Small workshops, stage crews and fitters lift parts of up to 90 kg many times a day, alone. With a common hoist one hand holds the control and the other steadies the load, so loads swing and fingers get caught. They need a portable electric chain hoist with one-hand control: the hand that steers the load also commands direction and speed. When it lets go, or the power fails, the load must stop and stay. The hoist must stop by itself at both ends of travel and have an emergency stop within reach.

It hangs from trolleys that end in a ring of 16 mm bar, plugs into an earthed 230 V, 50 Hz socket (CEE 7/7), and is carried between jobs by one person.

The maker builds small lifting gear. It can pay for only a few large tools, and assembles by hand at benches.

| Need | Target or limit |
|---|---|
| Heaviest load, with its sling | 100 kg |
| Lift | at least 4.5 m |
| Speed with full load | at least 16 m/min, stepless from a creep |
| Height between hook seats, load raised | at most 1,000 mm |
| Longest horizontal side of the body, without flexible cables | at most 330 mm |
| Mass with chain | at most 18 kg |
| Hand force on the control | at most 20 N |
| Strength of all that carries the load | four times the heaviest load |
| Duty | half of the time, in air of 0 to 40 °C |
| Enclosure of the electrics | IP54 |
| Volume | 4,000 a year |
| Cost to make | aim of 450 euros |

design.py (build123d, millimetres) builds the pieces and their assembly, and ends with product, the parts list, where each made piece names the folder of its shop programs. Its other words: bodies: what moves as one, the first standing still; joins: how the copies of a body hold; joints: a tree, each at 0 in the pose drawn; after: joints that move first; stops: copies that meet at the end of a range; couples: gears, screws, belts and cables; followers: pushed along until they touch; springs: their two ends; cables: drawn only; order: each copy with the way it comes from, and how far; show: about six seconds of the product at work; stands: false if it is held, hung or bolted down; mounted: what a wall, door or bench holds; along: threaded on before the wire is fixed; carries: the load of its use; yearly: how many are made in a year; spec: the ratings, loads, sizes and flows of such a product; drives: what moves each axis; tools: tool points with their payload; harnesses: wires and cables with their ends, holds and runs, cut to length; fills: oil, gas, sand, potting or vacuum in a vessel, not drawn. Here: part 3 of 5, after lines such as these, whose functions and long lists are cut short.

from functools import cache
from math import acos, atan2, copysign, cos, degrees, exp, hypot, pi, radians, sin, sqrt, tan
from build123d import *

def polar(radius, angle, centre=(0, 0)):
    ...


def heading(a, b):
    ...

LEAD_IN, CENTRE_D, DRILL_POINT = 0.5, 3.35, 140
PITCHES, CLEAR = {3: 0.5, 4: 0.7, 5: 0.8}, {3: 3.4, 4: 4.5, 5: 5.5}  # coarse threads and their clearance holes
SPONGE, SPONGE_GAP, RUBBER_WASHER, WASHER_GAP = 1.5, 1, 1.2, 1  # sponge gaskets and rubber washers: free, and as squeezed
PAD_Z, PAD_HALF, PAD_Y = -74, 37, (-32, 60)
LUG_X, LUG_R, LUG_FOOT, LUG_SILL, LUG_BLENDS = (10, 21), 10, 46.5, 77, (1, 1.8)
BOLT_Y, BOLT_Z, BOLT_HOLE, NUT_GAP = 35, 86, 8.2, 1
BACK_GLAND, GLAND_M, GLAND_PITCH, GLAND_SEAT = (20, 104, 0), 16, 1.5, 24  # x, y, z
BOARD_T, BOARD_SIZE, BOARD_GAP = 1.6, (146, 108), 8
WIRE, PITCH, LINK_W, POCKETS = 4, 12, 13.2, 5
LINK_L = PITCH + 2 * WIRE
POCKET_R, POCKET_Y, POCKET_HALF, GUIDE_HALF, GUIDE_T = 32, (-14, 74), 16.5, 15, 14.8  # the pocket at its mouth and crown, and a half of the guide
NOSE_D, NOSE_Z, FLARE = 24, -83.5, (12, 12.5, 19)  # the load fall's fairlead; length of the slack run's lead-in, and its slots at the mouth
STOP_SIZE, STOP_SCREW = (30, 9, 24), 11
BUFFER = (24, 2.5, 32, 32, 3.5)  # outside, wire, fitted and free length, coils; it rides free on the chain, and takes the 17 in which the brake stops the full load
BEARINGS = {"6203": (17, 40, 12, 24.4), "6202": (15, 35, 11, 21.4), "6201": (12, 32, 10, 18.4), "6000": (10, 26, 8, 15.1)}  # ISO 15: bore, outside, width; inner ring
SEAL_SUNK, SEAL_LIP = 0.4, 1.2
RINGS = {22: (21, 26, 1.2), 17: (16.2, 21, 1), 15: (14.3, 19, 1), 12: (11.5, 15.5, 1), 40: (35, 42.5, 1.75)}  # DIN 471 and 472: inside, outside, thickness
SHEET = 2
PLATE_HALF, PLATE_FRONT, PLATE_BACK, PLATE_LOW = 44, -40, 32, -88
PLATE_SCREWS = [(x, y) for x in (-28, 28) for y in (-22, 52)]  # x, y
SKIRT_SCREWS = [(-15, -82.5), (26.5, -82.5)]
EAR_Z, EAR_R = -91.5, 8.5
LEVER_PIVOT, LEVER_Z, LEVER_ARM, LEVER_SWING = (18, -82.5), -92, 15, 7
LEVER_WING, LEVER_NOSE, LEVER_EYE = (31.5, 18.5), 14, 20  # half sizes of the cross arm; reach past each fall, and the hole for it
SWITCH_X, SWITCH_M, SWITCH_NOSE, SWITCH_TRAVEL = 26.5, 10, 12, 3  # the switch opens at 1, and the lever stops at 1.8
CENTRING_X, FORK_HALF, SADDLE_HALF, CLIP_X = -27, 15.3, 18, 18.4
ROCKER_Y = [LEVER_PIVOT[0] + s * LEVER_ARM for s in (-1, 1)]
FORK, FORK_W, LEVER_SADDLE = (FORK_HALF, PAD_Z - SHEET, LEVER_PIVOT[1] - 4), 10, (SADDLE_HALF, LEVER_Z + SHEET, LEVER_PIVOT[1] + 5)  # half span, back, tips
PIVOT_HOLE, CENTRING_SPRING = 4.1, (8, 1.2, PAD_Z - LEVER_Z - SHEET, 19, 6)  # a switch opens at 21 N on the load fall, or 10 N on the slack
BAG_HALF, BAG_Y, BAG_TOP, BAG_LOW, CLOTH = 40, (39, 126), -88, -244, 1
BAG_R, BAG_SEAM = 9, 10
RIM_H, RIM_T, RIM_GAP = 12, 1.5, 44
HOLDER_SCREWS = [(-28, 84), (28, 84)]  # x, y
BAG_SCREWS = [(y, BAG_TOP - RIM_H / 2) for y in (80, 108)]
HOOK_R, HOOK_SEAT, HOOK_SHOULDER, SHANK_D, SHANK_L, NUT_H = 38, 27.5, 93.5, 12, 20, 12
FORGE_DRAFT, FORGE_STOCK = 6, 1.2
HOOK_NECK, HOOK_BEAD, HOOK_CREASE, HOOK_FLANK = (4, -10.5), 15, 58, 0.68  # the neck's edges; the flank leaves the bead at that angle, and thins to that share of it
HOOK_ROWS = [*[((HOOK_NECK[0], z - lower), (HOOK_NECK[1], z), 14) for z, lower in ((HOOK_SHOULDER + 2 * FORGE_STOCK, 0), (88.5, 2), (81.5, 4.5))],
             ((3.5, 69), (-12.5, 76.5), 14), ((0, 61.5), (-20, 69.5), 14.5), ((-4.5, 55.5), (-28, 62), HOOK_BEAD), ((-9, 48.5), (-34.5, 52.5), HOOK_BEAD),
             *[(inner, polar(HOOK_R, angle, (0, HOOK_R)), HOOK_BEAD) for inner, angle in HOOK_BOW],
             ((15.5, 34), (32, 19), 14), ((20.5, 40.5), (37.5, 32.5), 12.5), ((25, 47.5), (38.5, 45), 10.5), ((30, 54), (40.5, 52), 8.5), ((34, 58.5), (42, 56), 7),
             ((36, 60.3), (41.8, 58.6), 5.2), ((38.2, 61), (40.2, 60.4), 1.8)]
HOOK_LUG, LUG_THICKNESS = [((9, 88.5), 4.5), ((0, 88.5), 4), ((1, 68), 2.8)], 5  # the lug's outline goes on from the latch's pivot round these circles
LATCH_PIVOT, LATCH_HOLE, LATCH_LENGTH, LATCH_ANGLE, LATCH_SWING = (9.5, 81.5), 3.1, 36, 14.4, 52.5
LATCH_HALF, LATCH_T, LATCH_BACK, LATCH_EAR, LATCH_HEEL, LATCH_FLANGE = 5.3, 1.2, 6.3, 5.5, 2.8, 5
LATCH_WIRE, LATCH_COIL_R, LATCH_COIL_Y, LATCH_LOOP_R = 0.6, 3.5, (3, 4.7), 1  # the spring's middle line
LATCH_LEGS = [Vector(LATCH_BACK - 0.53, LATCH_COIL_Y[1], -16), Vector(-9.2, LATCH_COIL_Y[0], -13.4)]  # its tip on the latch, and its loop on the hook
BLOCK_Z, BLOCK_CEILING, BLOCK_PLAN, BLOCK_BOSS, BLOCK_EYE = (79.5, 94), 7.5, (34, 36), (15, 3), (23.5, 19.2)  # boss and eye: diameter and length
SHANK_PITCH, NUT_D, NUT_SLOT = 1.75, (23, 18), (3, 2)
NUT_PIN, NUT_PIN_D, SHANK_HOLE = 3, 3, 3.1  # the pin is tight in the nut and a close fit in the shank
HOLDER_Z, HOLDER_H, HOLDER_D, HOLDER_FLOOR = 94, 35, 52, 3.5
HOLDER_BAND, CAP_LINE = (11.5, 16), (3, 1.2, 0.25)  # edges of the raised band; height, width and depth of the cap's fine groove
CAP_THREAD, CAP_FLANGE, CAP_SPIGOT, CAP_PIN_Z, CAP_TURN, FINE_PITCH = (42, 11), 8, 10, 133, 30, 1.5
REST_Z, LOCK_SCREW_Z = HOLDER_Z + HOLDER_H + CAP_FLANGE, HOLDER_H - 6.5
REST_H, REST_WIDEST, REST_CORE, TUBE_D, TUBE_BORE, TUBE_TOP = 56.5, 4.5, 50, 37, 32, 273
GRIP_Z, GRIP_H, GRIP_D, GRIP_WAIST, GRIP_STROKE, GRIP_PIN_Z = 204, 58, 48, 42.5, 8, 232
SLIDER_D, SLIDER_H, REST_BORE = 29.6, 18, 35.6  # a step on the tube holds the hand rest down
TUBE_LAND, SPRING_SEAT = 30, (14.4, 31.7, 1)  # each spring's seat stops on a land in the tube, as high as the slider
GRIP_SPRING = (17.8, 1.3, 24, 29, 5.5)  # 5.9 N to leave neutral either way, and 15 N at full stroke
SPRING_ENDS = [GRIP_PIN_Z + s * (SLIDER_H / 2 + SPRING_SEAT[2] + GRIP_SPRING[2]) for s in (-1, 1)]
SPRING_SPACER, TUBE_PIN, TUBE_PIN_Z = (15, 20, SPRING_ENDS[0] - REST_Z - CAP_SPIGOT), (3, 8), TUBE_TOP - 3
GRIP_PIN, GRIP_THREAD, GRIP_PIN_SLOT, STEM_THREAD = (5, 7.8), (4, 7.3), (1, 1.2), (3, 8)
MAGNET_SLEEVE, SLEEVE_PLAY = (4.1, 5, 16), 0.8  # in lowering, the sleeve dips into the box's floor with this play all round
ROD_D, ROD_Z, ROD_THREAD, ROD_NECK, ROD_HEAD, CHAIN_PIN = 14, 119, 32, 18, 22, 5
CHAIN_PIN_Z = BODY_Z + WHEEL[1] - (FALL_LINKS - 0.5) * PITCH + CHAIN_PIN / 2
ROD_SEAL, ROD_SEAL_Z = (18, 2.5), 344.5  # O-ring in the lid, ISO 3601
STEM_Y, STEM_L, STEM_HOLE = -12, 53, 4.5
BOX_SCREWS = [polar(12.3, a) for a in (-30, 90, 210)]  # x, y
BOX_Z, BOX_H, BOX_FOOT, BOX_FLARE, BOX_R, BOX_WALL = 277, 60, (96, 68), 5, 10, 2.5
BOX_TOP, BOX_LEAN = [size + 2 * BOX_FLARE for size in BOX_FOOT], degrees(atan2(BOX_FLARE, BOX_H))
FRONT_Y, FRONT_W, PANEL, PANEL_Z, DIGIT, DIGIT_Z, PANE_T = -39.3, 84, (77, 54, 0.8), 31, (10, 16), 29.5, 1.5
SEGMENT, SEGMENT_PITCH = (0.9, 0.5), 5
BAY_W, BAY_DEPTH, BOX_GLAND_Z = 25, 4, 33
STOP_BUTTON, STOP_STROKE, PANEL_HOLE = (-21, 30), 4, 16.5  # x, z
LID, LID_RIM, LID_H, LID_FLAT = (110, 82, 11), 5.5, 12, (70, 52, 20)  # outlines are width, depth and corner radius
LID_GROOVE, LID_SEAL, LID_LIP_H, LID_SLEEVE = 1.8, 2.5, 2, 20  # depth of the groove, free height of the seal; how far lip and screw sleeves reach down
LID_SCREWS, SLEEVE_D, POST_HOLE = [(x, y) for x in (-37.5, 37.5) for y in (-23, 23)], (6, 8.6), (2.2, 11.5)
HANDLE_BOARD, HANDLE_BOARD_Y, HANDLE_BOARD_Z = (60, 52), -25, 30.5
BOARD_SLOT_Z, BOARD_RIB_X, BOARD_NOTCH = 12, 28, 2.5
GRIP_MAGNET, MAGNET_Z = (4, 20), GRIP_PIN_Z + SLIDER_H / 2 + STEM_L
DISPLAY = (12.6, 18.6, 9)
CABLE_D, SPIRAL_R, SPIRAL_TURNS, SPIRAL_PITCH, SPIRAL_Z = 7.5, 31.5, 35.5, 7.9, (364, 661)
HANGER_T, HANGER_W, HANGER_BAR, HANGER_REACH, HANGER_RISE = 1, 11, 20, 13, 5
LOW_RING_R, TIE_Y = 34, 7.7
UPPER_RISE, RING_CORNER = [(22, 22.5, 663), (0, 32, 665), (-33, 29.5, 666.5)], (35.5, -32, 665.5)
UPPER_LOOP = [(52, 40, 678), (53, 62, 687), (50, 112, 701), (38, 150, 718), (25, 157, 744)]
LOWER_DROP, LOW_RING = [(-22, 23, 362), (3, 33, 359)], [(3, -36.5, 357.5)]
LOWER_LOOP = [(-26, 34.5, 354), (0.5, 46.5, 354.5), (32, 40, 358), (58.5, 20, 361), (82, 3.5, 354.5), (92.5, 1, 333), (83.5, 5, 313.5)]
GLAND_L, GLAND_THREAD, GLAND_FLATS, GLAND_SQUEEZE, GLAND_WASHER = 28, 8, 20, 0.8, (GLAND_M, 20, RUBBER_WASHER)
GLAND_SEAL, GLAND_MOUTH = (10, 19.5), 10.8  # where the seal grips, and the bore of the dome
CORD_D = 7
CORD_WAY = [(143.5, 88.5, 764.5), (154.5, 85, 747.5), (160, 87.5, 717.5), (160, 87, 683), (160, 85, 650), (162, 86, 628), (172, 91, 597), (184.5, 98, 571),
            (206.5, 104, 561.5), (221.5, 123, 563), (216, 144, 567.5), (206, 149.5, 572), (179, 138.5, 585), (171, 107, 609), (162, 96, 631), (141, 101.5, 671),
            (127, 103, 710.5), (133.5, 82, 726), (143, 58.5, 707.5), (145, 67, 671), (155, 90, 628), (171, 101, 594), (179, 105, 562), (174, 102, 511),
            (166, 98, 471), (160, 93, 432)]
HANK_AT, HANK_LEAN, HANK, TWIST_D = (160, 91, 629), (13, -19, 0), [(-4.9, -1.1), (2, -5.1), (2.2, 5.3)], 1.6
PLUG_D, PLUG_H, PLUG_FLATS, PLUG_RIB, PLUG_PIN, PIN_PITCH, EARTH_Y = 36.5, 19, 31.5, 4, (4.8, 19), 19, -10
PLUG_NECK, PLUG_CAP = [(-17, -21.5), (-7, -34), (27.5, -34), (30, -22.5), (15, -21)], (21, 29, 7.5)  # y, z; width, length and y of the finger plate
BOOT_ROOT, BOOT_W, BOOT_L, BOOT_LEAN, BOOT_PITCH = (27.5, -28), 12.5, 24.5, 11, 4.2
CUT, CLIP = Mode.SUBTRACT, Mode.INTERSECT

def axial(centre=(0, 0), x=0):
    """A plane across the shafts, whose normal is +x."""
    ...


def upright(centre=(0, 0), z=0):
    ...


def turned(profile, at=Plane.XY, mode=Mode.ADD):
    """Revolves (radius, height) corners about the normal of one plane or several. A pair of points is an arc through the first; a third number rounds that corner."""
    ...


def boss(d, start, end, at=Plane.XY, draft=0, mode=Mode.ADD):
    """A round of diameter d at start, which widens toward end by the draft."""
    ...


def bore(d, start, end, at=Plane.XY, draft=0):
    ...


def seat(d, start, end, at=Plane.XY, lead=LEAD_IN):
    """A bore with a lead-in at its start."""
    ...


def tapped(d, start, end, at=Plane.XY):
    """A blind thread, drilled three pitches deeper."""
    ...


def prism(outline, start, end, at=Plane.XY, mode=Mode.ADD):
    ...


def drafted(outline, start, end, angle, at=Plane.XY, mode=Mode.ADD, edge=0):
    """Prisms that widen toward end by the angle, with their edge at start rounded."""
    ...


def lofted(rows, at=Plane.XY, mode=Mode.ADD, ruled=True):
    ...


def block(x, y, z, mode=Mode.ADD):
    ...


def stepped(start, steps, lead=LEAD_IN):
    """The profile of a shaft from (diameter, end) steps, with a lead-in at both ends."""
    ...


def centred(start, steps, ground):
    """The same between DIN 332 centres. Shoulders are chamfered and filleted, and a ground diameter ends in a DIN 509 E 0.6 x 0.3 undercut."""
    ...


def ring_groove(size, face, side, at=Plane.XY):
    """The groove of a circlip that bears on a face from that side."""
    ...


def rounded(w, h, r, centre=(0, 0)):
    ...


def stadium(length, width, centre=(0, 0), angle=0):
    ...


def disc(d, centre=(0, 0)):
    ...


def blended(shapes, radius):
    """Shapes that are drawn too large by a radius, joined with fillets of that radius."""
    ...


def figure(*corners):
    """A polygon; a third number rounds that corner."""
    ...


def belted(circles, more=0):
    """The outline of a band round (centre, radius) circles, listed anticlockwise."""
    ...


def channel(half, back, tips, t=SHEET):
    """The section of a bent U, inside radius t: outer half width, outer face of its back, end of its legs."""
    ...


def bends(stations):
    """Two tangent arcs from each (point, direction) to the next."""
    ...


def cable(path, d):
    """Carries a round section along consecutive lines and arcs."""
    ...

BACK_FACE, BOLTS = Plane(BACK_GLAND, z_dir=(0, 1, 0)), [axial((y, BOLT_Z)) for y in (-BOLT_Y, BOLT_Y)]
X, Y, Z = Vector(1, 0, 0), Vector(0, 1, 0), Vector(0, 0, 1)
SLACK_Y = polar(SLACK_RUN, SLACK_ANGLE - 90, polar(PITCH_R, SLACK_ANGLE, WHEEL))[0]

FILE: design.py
def stop_sections():
    """Outline, bed of the link that it grips."""
    w, _, h = STOP_SIZE
    with BuildSketch() as slots:
        with GridLocations(1, h + 3.4, 1, 2):
            RectangleRounded(WIRE + 0.6, h, 0.5)
    return rounded(w, h, 3), stadium(LINK_L + 0.2, LINK_W + 0.2, angle=90), slots.sketch


def stop_blank():
    outline, bed, slots = stop_sections()
    with BuildPart() as stop:
        prism(outline, 0, STOP_SIZE[1])
        prism(bed, 0, WIRE / 2, mode=CUT)
        prism(slots, 0, LINK_W / 2 + 0.3, mode=CUT)
        bore(CLEAR[4], 0, STOP_SIZE[1], upright((STOP_SCREW, 0)))
    return stop.part


def make_chain_stop():
    """Sintered; two of these close round one link."""
    with BuildPart() as stop:
        add(stop_blank())
        bore(4, 0, STOP_SIZE[1], upright((-STOP_SCREW, 0)))
    return stop.part


def make_buffer_spring():
    return coil_spring(*BUFFER)


# Limit gear, coil plate and bag

@cache
def plate_blank():
    half = PLATE_HALF - SHEET
    with BuildPart() as plate:
        prism(channel(half, PAD_Z, PLATE_LOW), -PLATE_BACK, -PAD_Y[0], Plane.XZ)
        fillet(plate.edges().filter_by(Axis.X).group_by(Axis.Z)[0], 1.5)
        prism(rounded(2 * PAD_HALF - 2, 60, 4, (0, POCKET_Y[1] - 31)), PAD_Z - SHEET, PAD_Z)
        bore(NOSE_D + 1.5, PAD_Z - SHEET, PAD_Z, [upright((0, y)) for y in (0, SLACK_Y - 1.5)])
        bore(CLEAR[5], PAD_Z - SHEET, PAD_Z, [upright(at) for at in PLATE_SCREWS])
        for d, x in ((14.5, SWITCH_X), (CENTRING_SPRING[0] + 1, CENTRING_X)):
            bore(d, PAD_Z - SHEET, PAD_Z, [upright((x, y)) for y in ROCKER_Y])
        bore(13, -half, half, axial((0, EAR_Z)))
    return plate.part


def cross_drilled(blank, *holes):
    """A bent piece with (diameter, place) holes in line through both flanges."""
    with BuildPart() as piece:
        add(blank)
        for d, at in holes:
            bore(d, -PLATE_HALF, PLATE_HALF, axial(at))
    return piece.part


def make_mounting_plate():
    """Shuts the chain guide's pocket, and carries the limit lever and the coil plate."""
    return cross_drilled(plate_blank(), *((CLEAR[4], at) for at in (*SKIRT_SCREWS, LEVER_PIVOT)))


def fork_blank():
    with BuildPart() as blank:
        prism(channel(*FORK), -LEVER_PIVOT[0] - FORK_W / 2, -LEVER_PIVOT[0] + FORK_W / 2, Plane.XZ)
        fillet(blank.edges().filter_by(Axis.X).group_by(Axis.Z)[0], 3)
    return blank.part


def make_lever_fork():
    """Spot-welded under the mounting plate."""
    return cross_drilled(fork_blank(), (PIVOT_HOLE, LEVER_PIVOT))


def make_limit_lever():
    """A rocker round both falls: the stop on either one tips it onto that end's switch."""
    y, (reach, half) = LEVER_PIVOT[0], LEVER_WING
    side = [(LEVER_NOSE, -LEVER_NOSE, 6), (LEVER_NOSE, y - half, 2), (reach, y - half, 2), (reach, y + half, 2), (LEVER_NOSE, y + half, 2), (LEVER_NOSE, SLACK_Y + LEVER_NOSE, 6)]
    with BuildPart() as lever:
        prism(figure(*side, *[(-c[0], *c[1:]) for c in side[::-1]]), LEVER_Z, LEVER_Z + SHEET)
        for at in (0, SLACK_Y):
            bore(LEVER_EYE, LEVER_Z, LEVER_Z + SHEET, upright((0, at)))
        for s in (-1, 1):
            bore(3.1, LEVER_Z, LEVER_Z + SHEET, upright((CENTRING_X, y + s * LEVER_ARM)))
    return lever.part


def saddle_blank():
    (half, back, tips), (y, z), swing = LEVER_SADDLE, LEVER_PIVOT, radians(LEVER_SWING)
    ridge, ends = z + (PAD_Z - SHEET - z) / cos(swing), (-LEVER_NOSE, SLACK_Y + LEVER_NOSE)
    front, rear = ((end, ridge - abs(end - y) * tan(swing)) for end in ends)
    knee = (ridge - tips) / tan(swing)
    with BuildPart() as blank:
        prism(channel(*LEVER_SADDLE), -ends[1], -ends[0], Plane.XZ)
        prism(figure(*((end, back) for end in ends), rear, (y + knee, tips), (y - knee, tips), front), -half, half, axial(), CLIP)
        bore(LEVER_EYE, back, back + SHEET, [upright((0, at)) for at in (0, SLACK_Y)])
    return blank.part


def make_lever_saddle():
    """Spot-welded along the limit lever. Its sloping flanges stop flat on the mounting plate, so that no pull of the chain reaches a switch."""
    return cross_drilled(saddle_blank(), (PIVOT_HOLE, LEVER_PIVOT))


def make_lever_pin():
    with BuildPart() as pin:
        turned(stepped(-CLIP_X - 2.4, [(4, -CLIP_X - 0.65), (3.2, -CLIP_X), (4, CLIP_X), (3.2, CLIP_X + 0.65), (4, CLIP_X + 2.4)], 0.3))
    return pin.part


def make_centring_spring():
    return coil_spring(*CENTRING_SPRING)


def make_limit_switch():
    with BuildPart() as switch:
        with BuildSketch(upright(z=WASHER_GAP)):
            RegularPolygon(6, 6, major_radius=False)
        extrude(amount=4)
        boss(SWITCH_M, -20, 5)
        boss(8, 5, SWITCH_NOSE)
        bore(4.1, 3, SWITCH_NOSE)
    return switch.part


def make_switch_plunger():
    tip = PAD_Z - LEVER_Z - SHEET
    with BuildPart() as plunger:
        turned([(0, 3 + SWITCH_TRAVEL), (2, 3 + SWITCH_TRAVEL), (2, tip - 2), (polar(2, 45, (0, tip - 2)), (0, tip))])
    return plunger.part


EARS = [Plane((-PLATE_HALF, 0, EAR_Z), -Z, -X), Plane((0, PLATE_FRONT, EAR_Z), -Z, -Y), Plane((PLATE_HALF, 0, EAR_Z), -Z, X)]


def make_coil_plate():
    """A band round the limit gear, with three ears for the clips of the coiled cable."""
    with BuildPart() as plate:
        prism(channel(PLATE_HALF, PLATE_FRONT, PLATE_BACK), PLATE_LOW, PAD_Z - 0.5)
        fillet(plate.edges().filter_by(Axis.X).group_by(Axis.Y)[-1], 1.5)
        boss(2 * EAR_R, -SHEET, 0, EARS)
        bore(CLEAR[5], -SHEET, 0, EARS)
        bore(CLEAR[4], -PLATE_HALF, PLATE_HALF, [axial(at) for at in SKIRT_SCREWS])
    return plate.part


def bag_plan(less=0):
    """The bag's mouth, drawn in by less."""
    return rounded(2 * (BAG_HALF - less), BAG_Y[1] - BAG_Y[0] - 2 * less, BAG_R - less, (0, sum(BAG_Y) / 2))


def make_chain_bag():
    """One strip of cloth, whose ends meet at the back."""
    with BuildPart() as bag:
        with BuildSketch(upright(z=BAG_LOW + 2 * CLOTH)):
            add(bag_plan(-CLOTH))
            add(bag_plan(), mode=CUT)
            with Locations((0, BAG_Y[1])):
                Rectangle(2 * CLOTH, BAG_R, mode=CUT)
        extrude(amount=BAG_TOP - RIM_H - BAG_LOW - 2 * CLOTH)
    return bag.part


def make_bag_floor():
    """Its edges are turned up and sewn to the bag's wall; the back one runs up over the wall's two ends."""
    middle, half, side, hem = sum(BAG_Y) / 2, (BAG_Y[1] - BAG_Y[0]) / 2, BAG_HALF - BAG_R, BAG_LOW + 2 * CLOTH + BAG_SEAM
    with BuildPart() as floor:
        prism(bag_plan(), BAG_LOW, BAG_LOW + CLOTH)
        prism(channel(BAG_HALF + 2 * CLOTH, BAG_LOW, hem, CLOTH), BAG_R - BAG_Y[1], -BAG_R - BAG_Y[0], Plane.XZ)
        prism(channel(half + 2 * CLOTH, BAG_LOW, hem, CLOTH), -side, side, axial((middle, 0)))
        block((-side, side), (BAG_Y[1] + CLOTH, BAG_Y[1] + 2 * CLOTH), (hem, BAG_TOP - RIM_H))
    return floor.part


def make_bag_collar():
    """Webbing, sewn into the bag's mouth; it is open where the limit lever reaches in."""
    with BuildPart() as collar:
        with BuildSketch(Plane.XY.offset(BAG_TOP)):
            add(bag_plan())
            add(bag_plan(CLOTH), mode=CUT)
            with Locations((0, BAG_Y[0])):
                Rectangle(RIM_GAP, BAG_R, mode=CUT)
        extrude(amount=-RIM_H - BAG_SEAM)
        bore(CLEAR[4], -BAG_HALF, BAG_HALF, [axial(at) for at in BAG_SCREWS])
    return collar.part


def make_bag_rim():
    """Two of these hold the mouth open and clamp the cloth."""
    with BuildPart() as rim:
        prism(bag_plan(CLOTH), -RIM_H / 2, RIM_H / 2)
        prism(bag_plan(CLOTH + RIM_T), -RIM_H / 2, RIM_H / 2, mode=CUT)
        split(bisect_by=axial(x=RIM_GAP / 2))
        fillet(rim.edges().filter_by(Axis.Y).group_by(Axis.X)[0], 1.5)
        bore(CLEAR[4], 0, BAG_HALF, [axial((y, 0)) for y, _ in BAG_SCREWS])
    return rim.part


def make_bag_holder():
    half, low = BAG_HALF + SHEET, BAG_SCREWS[0][1] - 6
    with BuildPart() as holder:
        prism(channel(half, PAD_Z, low), -BAG_Y[1], -BAG_Y[0], Plane.XZ)
        prism(figure((BAG_Y[0] + 4, low, 3), (BAG_Y[1] - 7, low, 5), (BAG_Y[1] - 7, PAD_Z), (POCKET_Y[1] + 1, PAD_Z), (POCKET_Y[1] + 1, BAG_TOP + 2, 3), (BAG_Y[0] + 4, BAG_TOP + 2, 3)), -half, half, axial(), CLIP)
        for at in HOLDER_SCREWS:
            bore(5.5, PAD_Z - SHEET, PAD_Z, upright(at))
        for at in BAG_SCREWS:
            bore(4.5, -half, half, axial(at))
    return holder.part


# Hooks

def hook_section(inner, outer, bead):
    """A round bead at the inner edge, where the load bears, and a flat flank outside it; both edges have draft from the parting."""
    a, b = (Vector(x, 0, z) for x, z in (inner, outer))
    width, r, edge = (b - a).length, bead / 2, HOOK_FLANK * bead / 2
    centre = polar(r, -FORGE_DRAFT)
    with BuildLine() as outline:
        bulge = CenterArc(centre, r, HOOK_CREASE, 180 - FORGE_DRAFT - HOOK_CREASE)
        FilletPolyline(bulge @ 0, (width - edge * tan(radians(FORGE_DRAFT)), edge), (width, 0), radius=edge / 2)
        mirror(about=Plane.XZ)
    return Plane(a, b - a, (b - a).cross(Y)) * outline.wire()


def shank_profile(reach):
    """What is turned: the shoulder, out to a radius, and the M12 shank."""
    r, top = SHANK_D / 2, HOOK_SHOULDER + SHANK_L
    return [(reach, HOOK_SHOULDER), (r, HOOK_SHOULDER, 0.6), (r, top - 1.2), (r - 1.2, top), (0, top)]


@cache
def hook_forging():
    shank, shoulder = SHANK_D / 2 + FORGE_STOCK, HOOK_SHOULDER + FORGE_STOCK
    with BuildPart() as forging:
        add(Solid.make_loft([hook_section(*row) for row in HOOK_ROWS]))
        for s in (-1, 1):
            split(bisect_by=upright(z=shoulder + 0.4).rotated((s * FORGE_DRAFT, 0, 0)), keep=Keep.BOTTOM)
        turned([(0, shoulder - 14), (shank, shoulder - 3.5, 6), (shank, shoulder + SHANK_L, 2), (0, shoulder + SHANK_L + 0.9)])
        for s in (-1, 1):
            drafted(belted([(LATCH_PIVOT, LATCH_BACK - 1), *HOOK_LUG]), s * LUG_THICKNESS / 2, 0, FORGE_DRAFT, Plane.XZ, edge=1)
    return forging.part


def make_hook():
    """Drop-forged; the same above and below."""
    with BuildPart() as hook:
        add(hook_forging())
        turned([*shank_profile(HOOK_R), (0, 2 * HOOK_SHOULDER)], mode=CUT)
        bore(LATCH_HOLE, -LUG_THICKNESS, LUG_THICKNESS, Plane((LATCH_PIVOT[0], 0, LATCH_PIVOT[1]), z_dir=Y))
        bore(SHANK_HOLE, -SHANK_D, SHANK_D, Plane((0, 0, HOOK_SHOULDER + SHANK_L - NUT_PIN), z_dir=Y))
    return hook.part


def nut_blank():
    with BuildPart() as blank:
        turned(stepped(0, zip(NUT_D, (4, NUT_H))))
        bore(SHANK_D, 0, NUT_H)
    return blank.part


def make_hook_nut():
    r, (width, depth) = NUT_D[0] / 2, NUT_SLOT
    with BuildPart() as hook_nut:
        add(nut_blank())
        bore(NUT_PIN_D, -r, r, Plane((0, 0, NUT_H - NUT_PIN), z_dir=Y))
        block((-r, r), (-width / 2, width / 2), (NUT_H - depth, NUT_H), CUT)
    return hook_nut.part


def make_latch():
    """A stamped channel that hangs along -z from its pivot."""
    back, half, ear = LATCH_BACK + LATCH_T, LATCH_HALF + LATCH_T, LATCH_EAR
    flange = back - LATCH_FLANGE
    with BuildSketch() as side:
        Circle(ear)
        add(figure((back, -LATCH_LENGTH), (back, LATCH_HEEL), (0, LATCH_HEEL), (0, 0.5 - ear), (flange, -ear - 2, 4), (flange, -LATCH_LENGTH, 1)))
    with BuildPart() as latch:
        prism(channel(half, -back, ear + 1, LATCH_T), -LATCH_LENGTH, ear + 1, Plane.XY.rotated((0, 0, 90)))
        prism(side.sketch, -half, half, Plane.XZ, CLIP)
        bore(LATCH_HOLE + 0.1, -half, half, Plane.XZ)
    return latch.part


LATCH_ROOTS = [Vector(x, tip.Y, z) for tip, s in zip(LATCH_LEGS, (1, -1)) for x, z in [polar(LATCH_COIL_R, heading((0, 0), (tip.X, tip.Z)) + s * degrees(acos(LATCH_COIL_R / hypot(tip.X, tip.Z))))]]


def make_latch_spring():
    """A double torsion spring: its loop straddles the hook's lug, and its two tips press the latch."""
    (tip, corner), (outer, inner), low, high = LATCH_LEGS, LATCH_ROOTS, LATCH_COIL_Y[0] - 0.4, LATCH_COIL_Y[1] + 0.4
    with BuildLine() as loop:
        FilletPolyline(inner, corner, corner - Y * corner.Y, radius=LATCH_LOOP_R)
    with BuildPart() as spring:
        boss(2 * LATCH_COIL_R + LATCH_WIRE + 0.1, low, high, Plane.ZX)
        boss(LATCH_WIRE, 0, (tip - outer).length, Plane(outer, z_dir=tip - outer))
        cable(loop.wire().order_edges(), LATCH_WIRE)
        bore(2 * LATCH_COIL_R - LATCH_WIRE - 0.1, low, high, Plane.ZX)
        mirror(about=Plane.XZ)
    return spring.part


@cache
def block_forging():
    """Parted in the plane of the two bolts, with stock on the ends of its eyes."""
    (low, top), (eye, length), slope = BLOCK_Z, BLOCK_EYE, tan(radians(FORGE_DRAFT))
    back, end = top - BLOCK_BOSS[1], length / 2 + FORGE_STOCK
    quarter = [(BLOCK_PLAN[0] / 2, BLOCK_PLAN[1] / 2, 4), (length / 2 - 0.6, BLOCK_PLAN[1] / 2, 2.5), (length / 2 - 0.6, BOLT_Y, 3)]
    plan = figure(*[(sx * x, sy * y, r) for sx, sy in ((1, 1), (-1, 1), (-1, -1), (1, -1)) for x, y, r in quarter[::sx * sy]])
    with BuildPart() as eyes:
        boss(eye, -length, length, BOLTS)
        prism(figure(*[(s * (end + (eye / 2 - abs(z)) * slope), BOLT_Z + s * z) for s in (1, -1) for z in (-eye, 0, eye)]), -2 * BOLT_Y, 2 * BOLT_Y, Plane.XZ, CLIP)
        fillet(eyes.edges().filter_by(GeomType.ELLIPSE), 2)
    with BuildPart() as forging:
        for z in (low, back):
            drafted(blended(plan, abs(z - BOLT_Z) * slope), z, BOLT_Z, FORGE_DRAFT, edge=2)
        drafted(disc(BLOCK_BOSS[0]), top, back, FORGE_DRAFT, edge=1)
        fillet(forging.faces().filter_by(Plane.XY).sort_by(Axis.Z)[-2].inner_wires()[0].edges(), 2)
        add(eyes.part)
    return forging.part


def make_hook_block():
    low, top = BLOCK_Z
    with BuildPart() as hook_block:
        add(block_forging())
        for s in (-1, 1):
            bore(BLOCK_EYE[0] + 2, s * BLOCK_EYE[1] / 2, s * LUG_X[1], BOLTS)
        bore(BOLT_HOLE, -LUG_X[0], LUG_X[0], BOLTS)
        bore(SHANK_D + 0.3, low, top)
        bore(NUT_D[0] + 0.6, low - 1, top - BLOCK_CEILING)
    return hook_block.part


# Handle

def make_hook_holder():
    r, hole, thread, end = HOLDER_D / 2, SHANK_D / 2 + 0.15, CAP_THREAD[0] / 2, HOLDER_H - CAP_THREAD[1] - 0.5
    core, (low, high) = thread - 0.54 * FINE_PITCH, HOLDER_BAND
    with BuildPart() as holder:
        turned([(hole, 0), (r / 2, 0), ((r - 4.5, 3.2), (r - 0.1, low - 0.5)), (r + 0.4, low), (r + 0.4, high), (r - 0.3, high + 2), (r - 0.3, HOLDER_H - 0.5), (r - 0.8, HOLDER_H),
                (thread + 0.3, HOLDER_H), (thread, HOLDER_H - 0.3), (thread, end), (core, end), (core, end - 3), (17, end - 6), (17, HOLDER_FLOOR + 4), (13.1, HOLDER_FLOOR + 2), (13.1, HOLDER_FLOOR), (hole, HOLDER_FLOOR)])
        bore(NUT_PIN_D + 0.5, 0, r + 1, Plane((0, 0, HOOK_SHOULDER + SHANK_L - NUT_PIN - HOLDER_Z), z_dir=Y))  # way in for the nut's pin
        bore(4, 0, r + 1, Plane((0, 0, LOCK_SCREW_Z), z_dir=Y))
    return holder.part

def make_holder_cap():
    r, thread, low, spigot, top = HOLDER_D / 2, CAP_THREAD[0] / 2, -CAP_THREAD[1], TUBE_BORE / 2 - 0.03, CAP_FLANGE + CAP_SPIGOT
    z, width, depth = CAP_LINE
    with BuildPart() as cap:
        turned([(ROD_D / 2, low), (thread - 1, low), (thread, low + 1), (thread, -3), (thread - 1.2, -3), (thread - 1.2, 0), (r - 0.5, 0), (r, 0.5),
                (r, z - width / 2), (r - depth, z), (r, z + width / 2), (r, CAP_FLANGE - 1), (r - 1, CAP_FLANGE), (spigot, CAP_FLANGE), (spigot, top - 1), (spigot - 1, top), (ROD_D / 2, top)])
        bore(4, -r, r, axial((0, CAP_PIN_Z - HOLDER_Z - HOLDER_H)))  # right through, so that the pin can be driven out
    return cap.part


def rod_blank():
    pin, floor = CHAIN_PIN_Z - ROD_Z, ROD_SEAL[0] / 2 + 0.15
    with BuildPart() as blank:
        turned(centred(0, [(ROD_D, BOX_Z - ROD_Z), (ROD_NECK, BOX_Z + BOX_H - ROD_Z), (ROD_HEAD, pin + 5.2)], [ROD_D]))
        ring_groove(22, pin - RINGS[22][2] / 2 - 0.05, 1)
        turned([(r, ROD_SEAL_Z - ROD_Z + s * 0.66 * ROD_SEAL[1]) for r, s in ((floor, -1), (ROD_HEAD, -1), (ROD_HEAD, 1), (floor, 1))], mode=CUT)
    return blank.part


def chain_slot():
    return stadium(30, WIRE + 0.5, (0, CHAIN_PIN_Z - ROD_Z + 7.5), 90)


def make_load_rod():
    """Carries the load from the chain to the hook holder."""
    with BuildPart() as rod:
        add(rod_blank())
        prism(chain_slot(), -ROD_HEAD, ROD_HEAD, Plane.XZ, CUT)
        bore(CHAIN_PIN, -ROD_HEAD, ROD_HEAD, axial((0, CHAIN_PIN_Z - ROD_Z)))
        bore(4, -ROD_D, ROD_D, Plane((0, 0, CAP_PIN_Z - ROD_Z), z_dir=polar(1, CAP_TURN)))
    return rod.part


def grip_slot():
    """Ends the grip's stroke."""
    return stadium(2 * GRIP_STROKE + GRIP_PIN[0], GRIP_PIN[0] + 0.2, (0, GRIP_PIN_Z - REST_Z), 90)


def tube_notch():
    """Takes the collar's pin, so that no twist of the handle reaches the magnet's stem."""
    return stadium(4 * TUBE_PIN[0], TUBE_PIN[0] + 0.1, (0, TUBE_PIN_Z - REST_Z + 1.5 * TUBE_PIN[0] - 0.5), 90)


def make_guide_tube():
    inner, outer, top, middle = TUBE_BORE / 2, TUBE_D / 2, TUBE_TOP - REST_Z, GRIP_PIN_Z - REST_Z
    foot, head = ([(TUBE_LAND / 2, depth), (inner, depth), (inner, 0.3), (inner + 0.3, 0), (r - LEAD_IN, 0), (r, LEAD_IN)]
                  for r, depth in ((REST_BORE / 2, middle - SLIDER_H / 2), (outer, top - middle - SLIDER_H / 2)))
    with BuildPart() as tube:
        turned([*foot, (REST_BORE / 2, REST_H), (outer, REST_H), *[(r, top - z) for r, z in head[::-1]]])
        prism(grip_slot(), -TUBE_D, 0, Plane.XZ, CUT)
        prism(tube_notch(), -TUBE_D, 0, Plane.YZ, CUT)
    return tube.part


def make_tube_collar():
    flange, spigot = BOX_Z - TUBE_TOP, SPRING_ENDS[1] - TUBE_TOP
    with BuildPart() as collar:
        turned(stepped(spigot, [(TUBE_BORE - 0.06, 0), (42, flange)]))
        bore(TUBE_PIN[0], -TUBE_BORE / 2, 0, axial((0, TUBE_PIN_Z - TUBE_TOP)))
        bore(ROD_D + 0.1, spigot, flange)
        bore(STEM_HOLE, spigot, flange, upright((0, STEM_Y)))
        for at in BOX_SCREWS:
            bore(3, spigot, flange, upright(at))
    return collar.part


def rest_moulding():
    """The fixed flare under the grip, cored from below between six ribs, with stock in its bore."""
    r = REST_BORE / 2
    with BuildPart() as pockets:
        turned([(r - 2, 0), (23.6, 0), (23.2, 7, 20), (20.3, 28, 50), (r + 0.6, 42, 20), (r - 1, REST_CORE), (r - 2, REST_CORE)])
        rib = extrude(Plane.YZ * figure((-0.45, 0), (0.45, 0), (0.9, REST_CORE), (-0.9, REST_CORE)), TUBE_D, mode=Mode.PRIVATE)
        with PolarLocations(0, 6):
            add(rib, mode=CUT)
        fillet([edge for edge in pockets.edges(Select.NEW).filter_by(Plane.XY, reverse=True) if hypot(edge.center().X, edge.center().Y) > r - 1.5], 0.6)
    with BuildPart() as rest:
        turned([(0, 0), (25, 0), ((26.5, 1.8), (27, REST_WIDEST)), ((23.3, 28), (21.3, REST_H - 1.5)), (20.3, REST_H), (0, REST_H)])
        add(pockets.part, mode=CUT)
        bore(REST_BORE - 1.4, REST_H, 0, draft=0.55)
    return rest.part


def make_hand_rest():
    with BuildPart() as rest:
        add(rest_moulding())
        seat(REST_BORE - 0.08, REST_H, 0, lead=0.3)
    return rest.part


def make_grip():
    """Three ridges and two finger hollows."""
    r, waist, mid, inner = GRIP_D / 2, GRIP_WAIST / 2, GRIP_H / 2, TUBE_D / 2 + 0.2
    with BuildPart() as grip:
        turned([(inner, 0), (r + 1.7, 0, 2.5), ((waist, mid / 2 + 1), (r + 0.4, mid), 6), ((waist, GRIP_H - mid / 2 - 1), (r + 1.7, GRIP_H), 2.5), (inner, GRIP_H)])
        bore(GRIP_PIN[0] + 0.1, 0, GRIP_D, Plane((0, 0, GRIP_PIN_Z - GRIP_Z), z_dir=Y))
    return grip.part


def make_slider():
    with BuildPart() as slider:
        turned(stepped(-SLIDER_H / 2, [(SLIDER_D, SLIDER_H / 2)]))
        bore(ROD_D + 0.2, -SLIDER_H, SLIDER_H)
        bore(GRIP_THREAD[0], 0, TUBE_BORE, Plane((0, 0, 0), z_dir=Y))
        tapped(STEM_THREAD[0], SLIDER_H / 2, SLIDER_H / 2 - STEM_THREAD[1] - 1.5, upright((0, STEM_Y)))
    return slider.part


def shouldered(thread, d, length):
    """A round with a thread below its shoulder, and a relief between them."""
    size, reach = thread
    turned(stepped(-reach, [(size, -1.5), (size - 1.4 * PITCHES[size], 0), (d, length)], 0.3))


def grip_pin_blank():
    with BuildPart() as blank:
        shouldered(GRIP_THREAD, *GRIP_PIN)
    return blank.part


def make_grip_pin():
    """Screwed into the slider through the grip and the tube's slot; it ends below the grip's skin."""
    (d, length), (width, depth) = GRIP_PIN, GRIP_PIN_SLOT
    with BuildPart() as pin:
        add(grip_pin_blank())
        block((-d, d), (-width / 2, width / 2), (length - depth, length), CUT)
    return pin.part


def make_magnet_stem():
    with BuildPart() as stem:
        shouldered(STEM_THREAD, GRIP_MAGNET[0], STEM_L)
    return stem.part


def make_magnet_sleeve():
    return ring(*MAGNET_SLEEVE)


def make_spring_seat():
    """The slider lifts it off the tube's land; neither spring can push the grip past neutral."""
    with BuildPart() as washer:
        add(ring(*SPRING_SEAT))
        bore(STEM_HOLE, 0, SPRING_SEAT[2], upright((0, STEM_Y)))
    return washer.part


def make_spring_spacer():
    """Stands on the holder's cap, and carries the lower spring."""
    return ring(*SPRING_SPACER)


def make_grip_spring():
    return coil_spring(*GRIP_SPRING)


def on_wall(turn, across, z, sunk=0):
    """A plane in the box's leaning wall that faces that way from +x; its own x points up the wall."""
    half = BOX_FOOT[turn // 90 % 2] / 2 + BOX_FLARE * z / BOX_H
    return Plane(Rot(0, 0, turn) * Plane((half - sunk, across, z), Z, X).rotated((0, BOX_LEAN, 0)).location)


BAYS = [on_wall(turn, 0, BOX_GLAND_Z, BAY_DEPTH) for turn in (0, 180)]
BUTTON_SEAT = on_wall(90, -STOP_BUTTON[0], STOP_BUTTON[1])
POST_TOP, BOARD_MIDDLE = BOX_H - LID_SLEEVE, HANDLE_BOARD_Y - BOARD_T / 2


def rim_outline(less):
    return rounded(*(size - 2 * less for size in BOX_TOP), BOX_R - less)


@cache
def box_form(less):
    """The solid form of the control box, or with less = wall the room inside it. Its front stands upright, and an arched bay runs down each side."""
    bay = belted([((0, 0), BAY_W / 2 + less), ((-BOX_H, 0), BAY_W / 2 + less + 1.5)])
    with BuildPart() as form:
        drafted(rim_outline(less + BOX_FLARE * (1 - less / BOX_H)), less, BOX_H, BOX_LEAN)
        lofted([(z, rounded(FRONT_W - 2 * less - 2 * lean, 20, 1.5 - less / 4, (0, FRONT_Y + 10 + less + (PANEL[2] + lean) * bool(less)))) for z, lean in ((less, 1.1), (BOX_H, 0))])
        for at in BAYS:
            drafted(bay, -less, 2 * BAY_DEPTH, 0, at, CUT, 1 + less / 2)
            fillet(form.edges(Select.NEW).filter_by_position(Axis.Z, less + 1, BOX_H), 1.2)
        fillet(form.edges().group_by(Axis.Z)[0], 0.8)
    return form.part


@cache
def box_room():
    edge = HANDLE_BOARD[0] / 2
    with BuildPart() as room:
        add(box_form(BOX_WALL))
        # Posts for the lid, and slotted posts for the board
        turned([(0, POST_TOP), (3.1, POST_TOP), (4.4, BOX_WALL, 0.8), (5.5, BOX_WALL), (0, 0)], [upright(at) for at in LID_SCREWS], CUT)
        for s in (-1, 1):
            drafted(rounded(3.6, BOARD_T + 3.2, 0.5, (s * (edge - 0.2), BOARD_MIDDLE)), BOARD_SLOT_Z, 0, 1, mode=CUT)
            drafted(rounded(6, BOARD_T + 0.1, 0.1, (s * (edge - 2.9), BOARD_MIDDLE)), HANDLE_BOARD_Z - HANDLE_BOARD[1] / 2, BOARD_SLOT_Z, 0.55)
    return room.part


def make_control_box():
    """Slides form the front and the holes for gland and stop button."""
    posts, slot = [upright(at) for at in LID_SCREWS], MAGNET_SLEEVE[1] + 2 * SLEEVE_PLAY
    with BuildPart() as box:
        add(box_form(0))
        add(box_room(), mode=CUT)
        bore(POST_HOLE[0], POST_TOP - POST_HOLE[1], POST_TOP, posts, 0.55)
        bore(4, POST_TOP - POST_HOLE[1] - 2, 0, posts, 2)
        for at, out in ((BAYS[0], X), (BUTTON_SEAT, Y)):
            bore(PANEL_HOLE, -2 * BOX_WALL, 1, Plane(at.origin, z_dir=out))
        prism(rounded(PANEL[0] + 0.4, PANEL[1] + 0.4, 2.2, (0, PANEL_Z)), -FRONT_Y - PANEL[2], -FRONT_Y, Plane.XZ, CUT)
        prism(rounded(DISPLAY[0] + 0.4, DISPLAY[1] + 0.4, 1, (0, DIGIT_Z)), -FRONT_Y - 2 * BOX_WALL, -FRONT_Y, Plane.XZ, CUT)
        bore(ROD_NECK + 0.4, 0, BOX_WALL)
        prism(stadium(slot - STEM_Y, slot, (0, STEM_Y / 2), 90), 0, BOX_WALL, mode=CUT)  # it drains past the stem into the tube, whose slot the grip covers
        bore(CLEAR[3], 0, BOX_WALL, [upright(at) for at in BOX_SCREWS])
    return box.part


SLEEVES, BOARD_TOP = [upright(at) for at in LID_SCREWS], HANDLE_BOARD_Z + HANDLE_BOARD[1] / 2 - BOX_H
LID_SEATS = [Plane((s * (LOW_RING_R + HANGER_REACH), 0, LID_H), X * -s, Z) for s in (1, -1)]


def lid_fittings(top, mode):
    """Sleeves for the screws, and two ribs that hold the board."""
    boss(SLEEVE_D[1], -LID_SLEEVE, top, SLEEVES, 1, mode)
    for s in (-1, 1):
        drafted(rounded(1.2, 7, 0.3, (s * BOARD_RIB_X, BOARD_MIDDLE)), BOARD_TOP - BOARD_NOTCH, top, 1, mode=mode)


@cache
def lid_room():
    lip = BOX_WALL + 1.7
    with BuildPart() as room:
        lofted([(-LID_LIP_H, rim_outline(lip)), (LID_RIM + 0.5, rim_outline(lip + 0.15)), (LID_H - BOX_WALL, rounded(*LID_FLAT))])
        fillet(room.edges().group_by(Axis.Z)[2], 0.8)
        lid_fittings(LID_H, CUT)
        bore(6.5, -LID_H, 0, LID_SEATS, 1)
        bore(ROD_HEAD + 3.5, 2, LID_H, draft=1)
        fillet(room.edges(Select.NEW), 0.8)
    return room.part


def seal_ring(height):
    with BuildPart() as seal:
        for less, span, mode in ((0.3, (LID_GROOVE, LID_GROOVE - height), Mode.ADD), (2.3, (LID_GROOVE - height, LID_GROOVE), CUT)):
            drafted(rim_outline(less), *span, 2, mode=mode)
        fillet(seal.edges().group_by(Axis.Z)[-1], 0.6)
    return seal.part


def make_lid_seal():
    """The box's rim squeezes it into the lid's groove."""
    return seal_ring(LID_SEAL)


def make_box_lid():
    w, d, r = LID
    with BuildPart() as lid:
        lofted([(0, rounded(w, d, r)), (LID_RIM, rounded(w - 0.3, d - 0.3, r - 0.15)), (LID_H, rounded(*LID_FLAT))])
        fillet(lid.edges().filter_by_position(Axis.Z, LID_RIM - 0.1, LID_RIM + 0.1), 3)
        drafted(rim_outline(BOX_WALL + 0.6), -LID_LIP_H, 0, 3)
        fillet(lid.faces().filter_by(Plane.XY).sort_by(Axis.Z)[1].inner_wires()[0].edges(), 0.5)
        boss(9, 0, 3 - LID_H, LID_SEATS, 1)
        lid_fittings(0, Mode.ADD)
        add([lid_room(), seal_ring(LID_GROOVE)], mode=CUT)
        drafted(rounded(2 * BOARD_RIB_X + 3, BOARD_T + 0.1, 0.1, (0, BOARD_MIDDLE)), BOARD_TOP, BOARD_TOP - BOARD_NOTCH, 12, mode=CUT)
        bore(3.2, -LID_SLEEVE, 0, SLEEVES)
        bore(SLEEVE_D[0], BOX_WALL - LID_SLEEVE, LID_H, SLEEVES, 1)
        fillet([edge for edge in lid.edges(Select.NEW) if edge.center().Z > LID_RIM], 1)
        bore(2.9, -9.3, 0, LID_SEATS, 0.55)
        turned([(0, 0), (ROD_HEAD / 2 + 2, 0), (ROD_HEAD / 2 + 0.2, 3.5), (ROD_HEAD / 2 + 0.1, LID_H), (0, LID_H)], mode=CUT)
    return lid.part


def make_front_panel():
    with BuildPart() as panel:
        prism(rounded(*PANEL[:2], 2, (0, PANEL_Z - DIGIT_Z)), 0, PANEL[2])
        prism(rounded(*DIGIT, 0.5), 0, PANEL[2], mode=CUT)
    return panel.part


def make_display_window():
    with BuildPart() as window:
        prism(rounded(DISPLAY[0] + 0.2, DISPLAY[1] + 0.2, 1), 0, PANE_T)
    return window.part


def make_display_segments():
    width, depth = SEGMENT
    with BuildPart() as segments:
        with BuildSketch(Plane.XY.offset(DISPLAY[2])):
            with GridLocations(1, SEGMENT_PITCH, 1, 2):
                RectangleRounded(SEGMENT_PITCH + width, SEGMENT_PITCH + width, 1.5 * width)
                RectangleRounded(SEGMENT_PITCH - width, SEGMENT_PITCH - width, width / 2, mode=CUT)
        extrude(amount=-depth)
    return segments.part


def make_display():
    """One digit of seven segments."""
    with BuildPart() as display:
        prism(rounded(*DISPLAY[:2], 0.3), 0, DISPLAY[2])
        add(make_display_segments(), mode=CUT)
    return display.part


def make_stop_switch():
    with BuildPart() as switch:
        turned([(0, -30), (7.5, -30), (7.5, -12), (8, -12), (8, WASHER_GAP), (11, WASHER_GAP), (11, 5), (5.05, 5), (5.05, -4), (0, -4)])
    return switch.part


def make_stop_button():
    with BuildPart() as button:
        turned([(0, 0), (5, 0), (5, 10), (15, 10), (15, 16), ((8, 19.3), (0, 20.3))])
    return button.part


# Cables

def spiral_point(turns):
    """The coil opens toward the top under its own weight."""
    spare = SPIRAL_Z[1] - SPIRAL_Z[0] - SPIRAL_PITCH * SPIRAL_TURNS
    return Vector(*polar(SPIRAL_R, 180 + 360 * turns), SPIRAL_Z[0] + SPIRAL_PITCH * turns + spare * exp((turns - SPIRAL_TURNS) / 2.8))


def spiral_way(turns):
    return (spiral_point(turns + 0.001) - spiral_point(turns - 0.001)).normalized()


def make_coiled_cable():
    with BuildPart() as coil:
        cable(bends([(spiral_point(k / 2), spiral_way(k / 2)) for k in range(round(2 * SPIRAL_TURNS) + 1)]), CABLE_D)
    return coil.part


def led(*stations):
    """A path through (point, direction, straight length) stations, with lists of free points between them."""
    edges, last, between = [], None, []
    for station in stations:
        if isinstance(station, list):
            between = [Vector(p) for p in station]
            continue
        at, way, straight = station
        first, end = at - way * straight / 2, at + way * straight / 2
        if last:
            points = [last[0], *between, first]
            free = [(b, ((b - a) / (b - a).dot(b - a) + (c - b) / (c - b).dot(c - b)).normalized()) for a, b, c in zip(points, points[1:], points[2:])]
            edges += bends([last, *free, (first, way)])
        if straight:
            edges.append(Edge.make_line(first, end))
        last, between = (end, way), []
    return edges


def in_hanger(seat):
    at = Plane(seat)
    return at.from_local_coords((HANGER_REACH, 0, HANGER_RISE)), at.y_dir, HANGER_BAR


def in_gland(seat):
    at = Plane(seat)
    return at.from_local_coords((0, 0, (GLAND_SEAL[1] - GLAND_THREAD) / 2)), -at.z_dir, GLAND_SEAL[1] + GLAND_THREAD + 1


def make_upper_lead():
    """The coiled cable's upper end: along three hangers, and round to the gland in the back of the housing."""
    left, front, right = (in_hanger(BODY * ear.location) for ear in EARS)
    with BuildPart() as lead:
        cable(led((spiral_point(SPIRAL_TURNS), spiral_way(SPIRAL_TURNS), 0), UPPER_RISE, left, [(-RING_CORNER[0], *RING_CORNER[1:])], front, [RING_CORNER], right, UPPER_LOOP, in_gland(GLANDS[1])), CABLE_D)
    return lead.part


def make_lower_lead():
    """The coiled cable's lower end: under two hangers on the lid, and in a loop to the gland of the box."""
    right, left = (in_hanger(ON_LID * seat.location) for seat in LID_SEATS)
    with BuildPart() as lead:
        cable(led((spiral_point(0), -spiral_way(0), 0), LOWER_DROP, right, LOW_RING, left, LOWER_LOOP, in_gland(GLANDS[2])), CABLE_D)
    return lead.part


SADDLE = Plane((HANGER_REACH, 0, HANGER_RISE), X, -Y)


def sector(radius, start, end):
    return figure((0, 0), *(polar(radius, start + (end - start) * k / 2) for k in range(3)))


def make_cable_hanger():
    """A stamped T: its eye at the origin, its bar curved over the cable."""
    r, half = CABLE_D / 2, HANGER_W / 2
    knee = HANGER_REACH - r
    with BuildPart() as hanger:
        boss(CABLE_D + 2 * HANGER_T, -HANGER_BAR / 2, HANGER_BAR / 2, SADDLE)
        bore(CABLE_D, -HANGER_BAR, HANGER_BAR, SADDLE)
        prism(sector(CABLE_D, 50, 180), -HANGER_BAR, HANGER_BAR, SADDLE, CLIP)
        for s in (-1, 1):
            prism(sector(CABLE_D, 130, 190), s * half, s * HANGER_BAR, SADDLE, CUT)
        prism(figure((0, 0), (knee, 0, 2 * HANGER_T), (knee, HANGER_RISE), (knee - HANGER_T, HANGER_RISE), (knee - HANGER_T, HANGER_T, HANGER_T), (0, HANGER_T)), -half, half, Plane.XZ)
        boss(HANGER_W + 2, 0, HANGER_T)
        bore(5.2, 0, HANGER_T)
    return hanger.part


def make_cable_tie():
    bundle = [(at, CABLE_D / 2) for at in ((0, 0), polar(HANGER_T, 50), polar(HANGER_T, 90), polar(HANGER_T, 130))]
    with BuildPart() as tie:
        prism(belted(bundle, 1), -1.5, 1.5, SADDLE)
        prism(rounded(3, 4, 0.5, (CABLE_D / 2 + 2, -1.5)), -2, 2, SADDLE)
        prism(belted(bundle), -3, 3, SADDLE, CUT)
    return tie.part


def make_gland(grips=CABLE_D):
    """M16 x 1.5, EN 62444; under the domed nut its seal squeezes the cable."""
    r, dome = GLAND_M / 2, GLAND_L - 6
    with BuildPart() as gland:
        turned([(0, -GLAND_THREAD), (r, -GLAND_THREAD), (r, dome), (GLAND_FLATS / 2 - 0.2, dome), (GLAND_FLATS / 2 - 0.5, GLAND_L, 4.5), (0, GLAND_L)])
        for start, end in ((WASHER_GAP, WASHER_GAP + 4), (8, dome + 0.5)):
            add(hexagon(GLAND_FLATS, end - start).moved(Pos(0, 0, start)))
        turned(stepped(-GLAND_THREAD - 1, [(grips, GLAND_SEAL[0]), (grips - GLAND_SQUEEZE, GLAND_SEAL[1]), (GLAND_MOUTH, GLAND_L + 1)]), mode=CUT)
    return gland.part


BOOT = Plane((0, *BOOT_ROOT), X, (0, *polar(1, -BOOT_LEAN)))
PLUG_PINS = [upright((s * PIN_PITCH / 2, 0)) for s in (-1, 1)]


def make_plug_pin():
    d, length = PLUG_PIN
    with BuildPart() as pin:
        turned([(0, -PLUG_H / 2), (d / 2, -PLUG_H / 2), (d / 2, length, 0.45 * d), (0, length)])
    return pin.part


def make_plug_contact():
    """The earth strip in both grooves, with the socket for an earth pin."""
    with BuildPart() as contact:
        prism(channel(PLUG_FLATS / 2 + 0.6, 2 - PLUG_H, 0, 0.6), -PLUG_RIB / 2, PLUG_RIB / 2, Plane.YZ)
        boss(PLUG_PIN[0] + 2, 2.3 - PLUG_H, 0, upright((0, EARTH_Y)))
        bore(PLUG_PIN[0], 3 - PLUG_H, 0, upright((0, EARTH_Y)))
    return contact.part


def make_mains_plug():
    (cap_w, cap_l, cap_y), back = PLUG_CAP, PLUG_NECK[1][1]
    with BuildPart() as plug:
        turned([(0, 0), (PLUG_D / 2, 0, 0.8), (PLUG_D / 2, -PLUG_H - 2.5, 3), (BOOT_W / 2, back + 3), (0, back + 3)])
        with BuildSketch():
            with GridLocations(PLUG_FLATS + PLUG_D, PLUG_RIB + PLUG_D, 2, 2):
                Rectangle(PLUG_D, PLUG_D)
        extrude(amount=back, mode=CUT)
        with BuildSketch():
            with GridLocations(1, PLUG_FLATS + PLUG_D, 1, 2):
                Rectangle(PLUG_RIB + 0.6, PLUG_D)
        extrude(amount=2 - PLUG_H, mode=CUT)
        prism(figure(*PLUG_NECK), -BOOT_W / 2 - 0.5, BOOT_W / 2 + 0.5, Plane.YZ)
        drafted(rounded(cap_w, cap_l, 3, (0, cap_y)), back - 2.5, back + 0.5, 2, edge=1.5)
        drafted(rounded(BOOT_W - 0.6, BOOT_W - 0.6, 1.5), BOOT_L, 0, 0.7, BOOT, edge=1)
        with BuildSketch(*(BOOT.offset(BOOT_L - BOOT_PITCH * (k + 1)) for k in range(5))):
            with GridLocations(BOOT_W + 2.5, BOOT_W + 2.5, 2, 2):
                Rectangle(BOOT_W, BOOT_W)
            Circle(CORD_D / 2 + 0.8, mode=CUT)
        extrude(amount=-BOOT_PITCH / 2, mode=CUT)
        bore(PLUG_PIN[0], 0, -PLUG_H / 2, PLUG_PINS)
        bore(PLUG_PIN[0], 0, 3 - PLUG_H, upright((0, EARTH_Y)))
        add(make_plug_contact(), mode=CUT)
    return plug.part


def make_mains_cord():
    boot = Plane(PLUG * BOOT.location)
    with BuildPart() as cord:
        cable(led((boot.from_local_coords((0, 0, BOOT_L)), boot.z_dir, 0), CORD_WAY[::-1], in_gland(GLANDS[0])), CORD_D)
    return cord.part


def make_twist_tie():
    """Holds the spare cord in a hank."""
    way_round = belted([(at, CORD_D / 2) for at in HANK], TWIST_D / 2).wire()
    with BuildPart() as tie:
        with BuildSketch(Plane(way_round @ 0, z_dir=way_round % 0)):
            Circle(TWIST_D / 2)
        sweep(path=way_round)
    return tie.part


# Standard parts

def ring(inside, outside, height):
    with BuildPart() as part:
        turned([(inside / 2, 0), (outside / 2, 0), (outside / 2, height), (inside / 2, height)])
    return part.part


def o_ring(inside, cord):
    with BuildPart() as part:
        Torus((inside + cord) / 2, cord / 2)
    return part.part


def bonded_seal(inside, outside, t):
    """A steel ring that carries the screw, with a rubber lip that stands proud of both its faces."""
    r, root = inside / 2, (inside + outside) / 4
    with BuildPart() as part:
        turned([(r, -t / 8), (root, 0), (outside / 2, 0), (outside / 2, t), (root, t), (r, t + t / 8)])
    return part.part


def wave_washer(inside, outside, t, height):
    """Three waves."""
    rims = [Edge.make_spline([Vector(*polar(d / 2, a), (height - t) * sin(radians(1.5 * a)) ** 2) for a in range(0, 360, 10)], periodic=True) for d in (inside, outside)]
    with BuildPart() as part:
        add(Solid.extrude(Face.make_surface_from_curves(*rims), (0, 0, t)))
    return part.part


def coil_spring(outside, wire, fitted, *_):
    return ring(outside - 2 * wire, outside, fitted)


def raceway(size, play=0):
    _, _, width, shoulder = BEARINGS[size]
    r = shoulder / 2 + play
    return [(r, 0.3 * width + play), ((r - 0.08 * width, width / 2), (r, 0.7 * width - play))]


def inner_ring(size):
    inside, _, width, shoulder = BEARINGS[size]
    with BuildPart() as part:
        turned([(inside / 2, 0, 0.6), (shoulder / 2, 0), *raceway(size), (shoulder / 2, width), (inside / 2, width, 0.6)])
    return part.part


def outer_ring(size, play=0.05):
    """With its two sunk seals (2RS), whose lips run on the inner ring."""
    inside, outside, width, shoulder = BEARINGS[size]
    r, land, lip = outside / 2, (outside - 0.6 * (shoulder - inside)) / 2, shoulder / 2
    side = [(r, 0), (land, 0), (land, SEAL_SUNK), (lip, SEAL_SUNK), (lip, SEAL_SUNK + SEAL_LIP), (lip + play, SEAL_SUNK + SEAL_LIP)]
    with BuildPart() as part:
        turned([*side, *raceway(size, play), *[(a, width - z) for a, z in side[::-1]]])
    return part.part
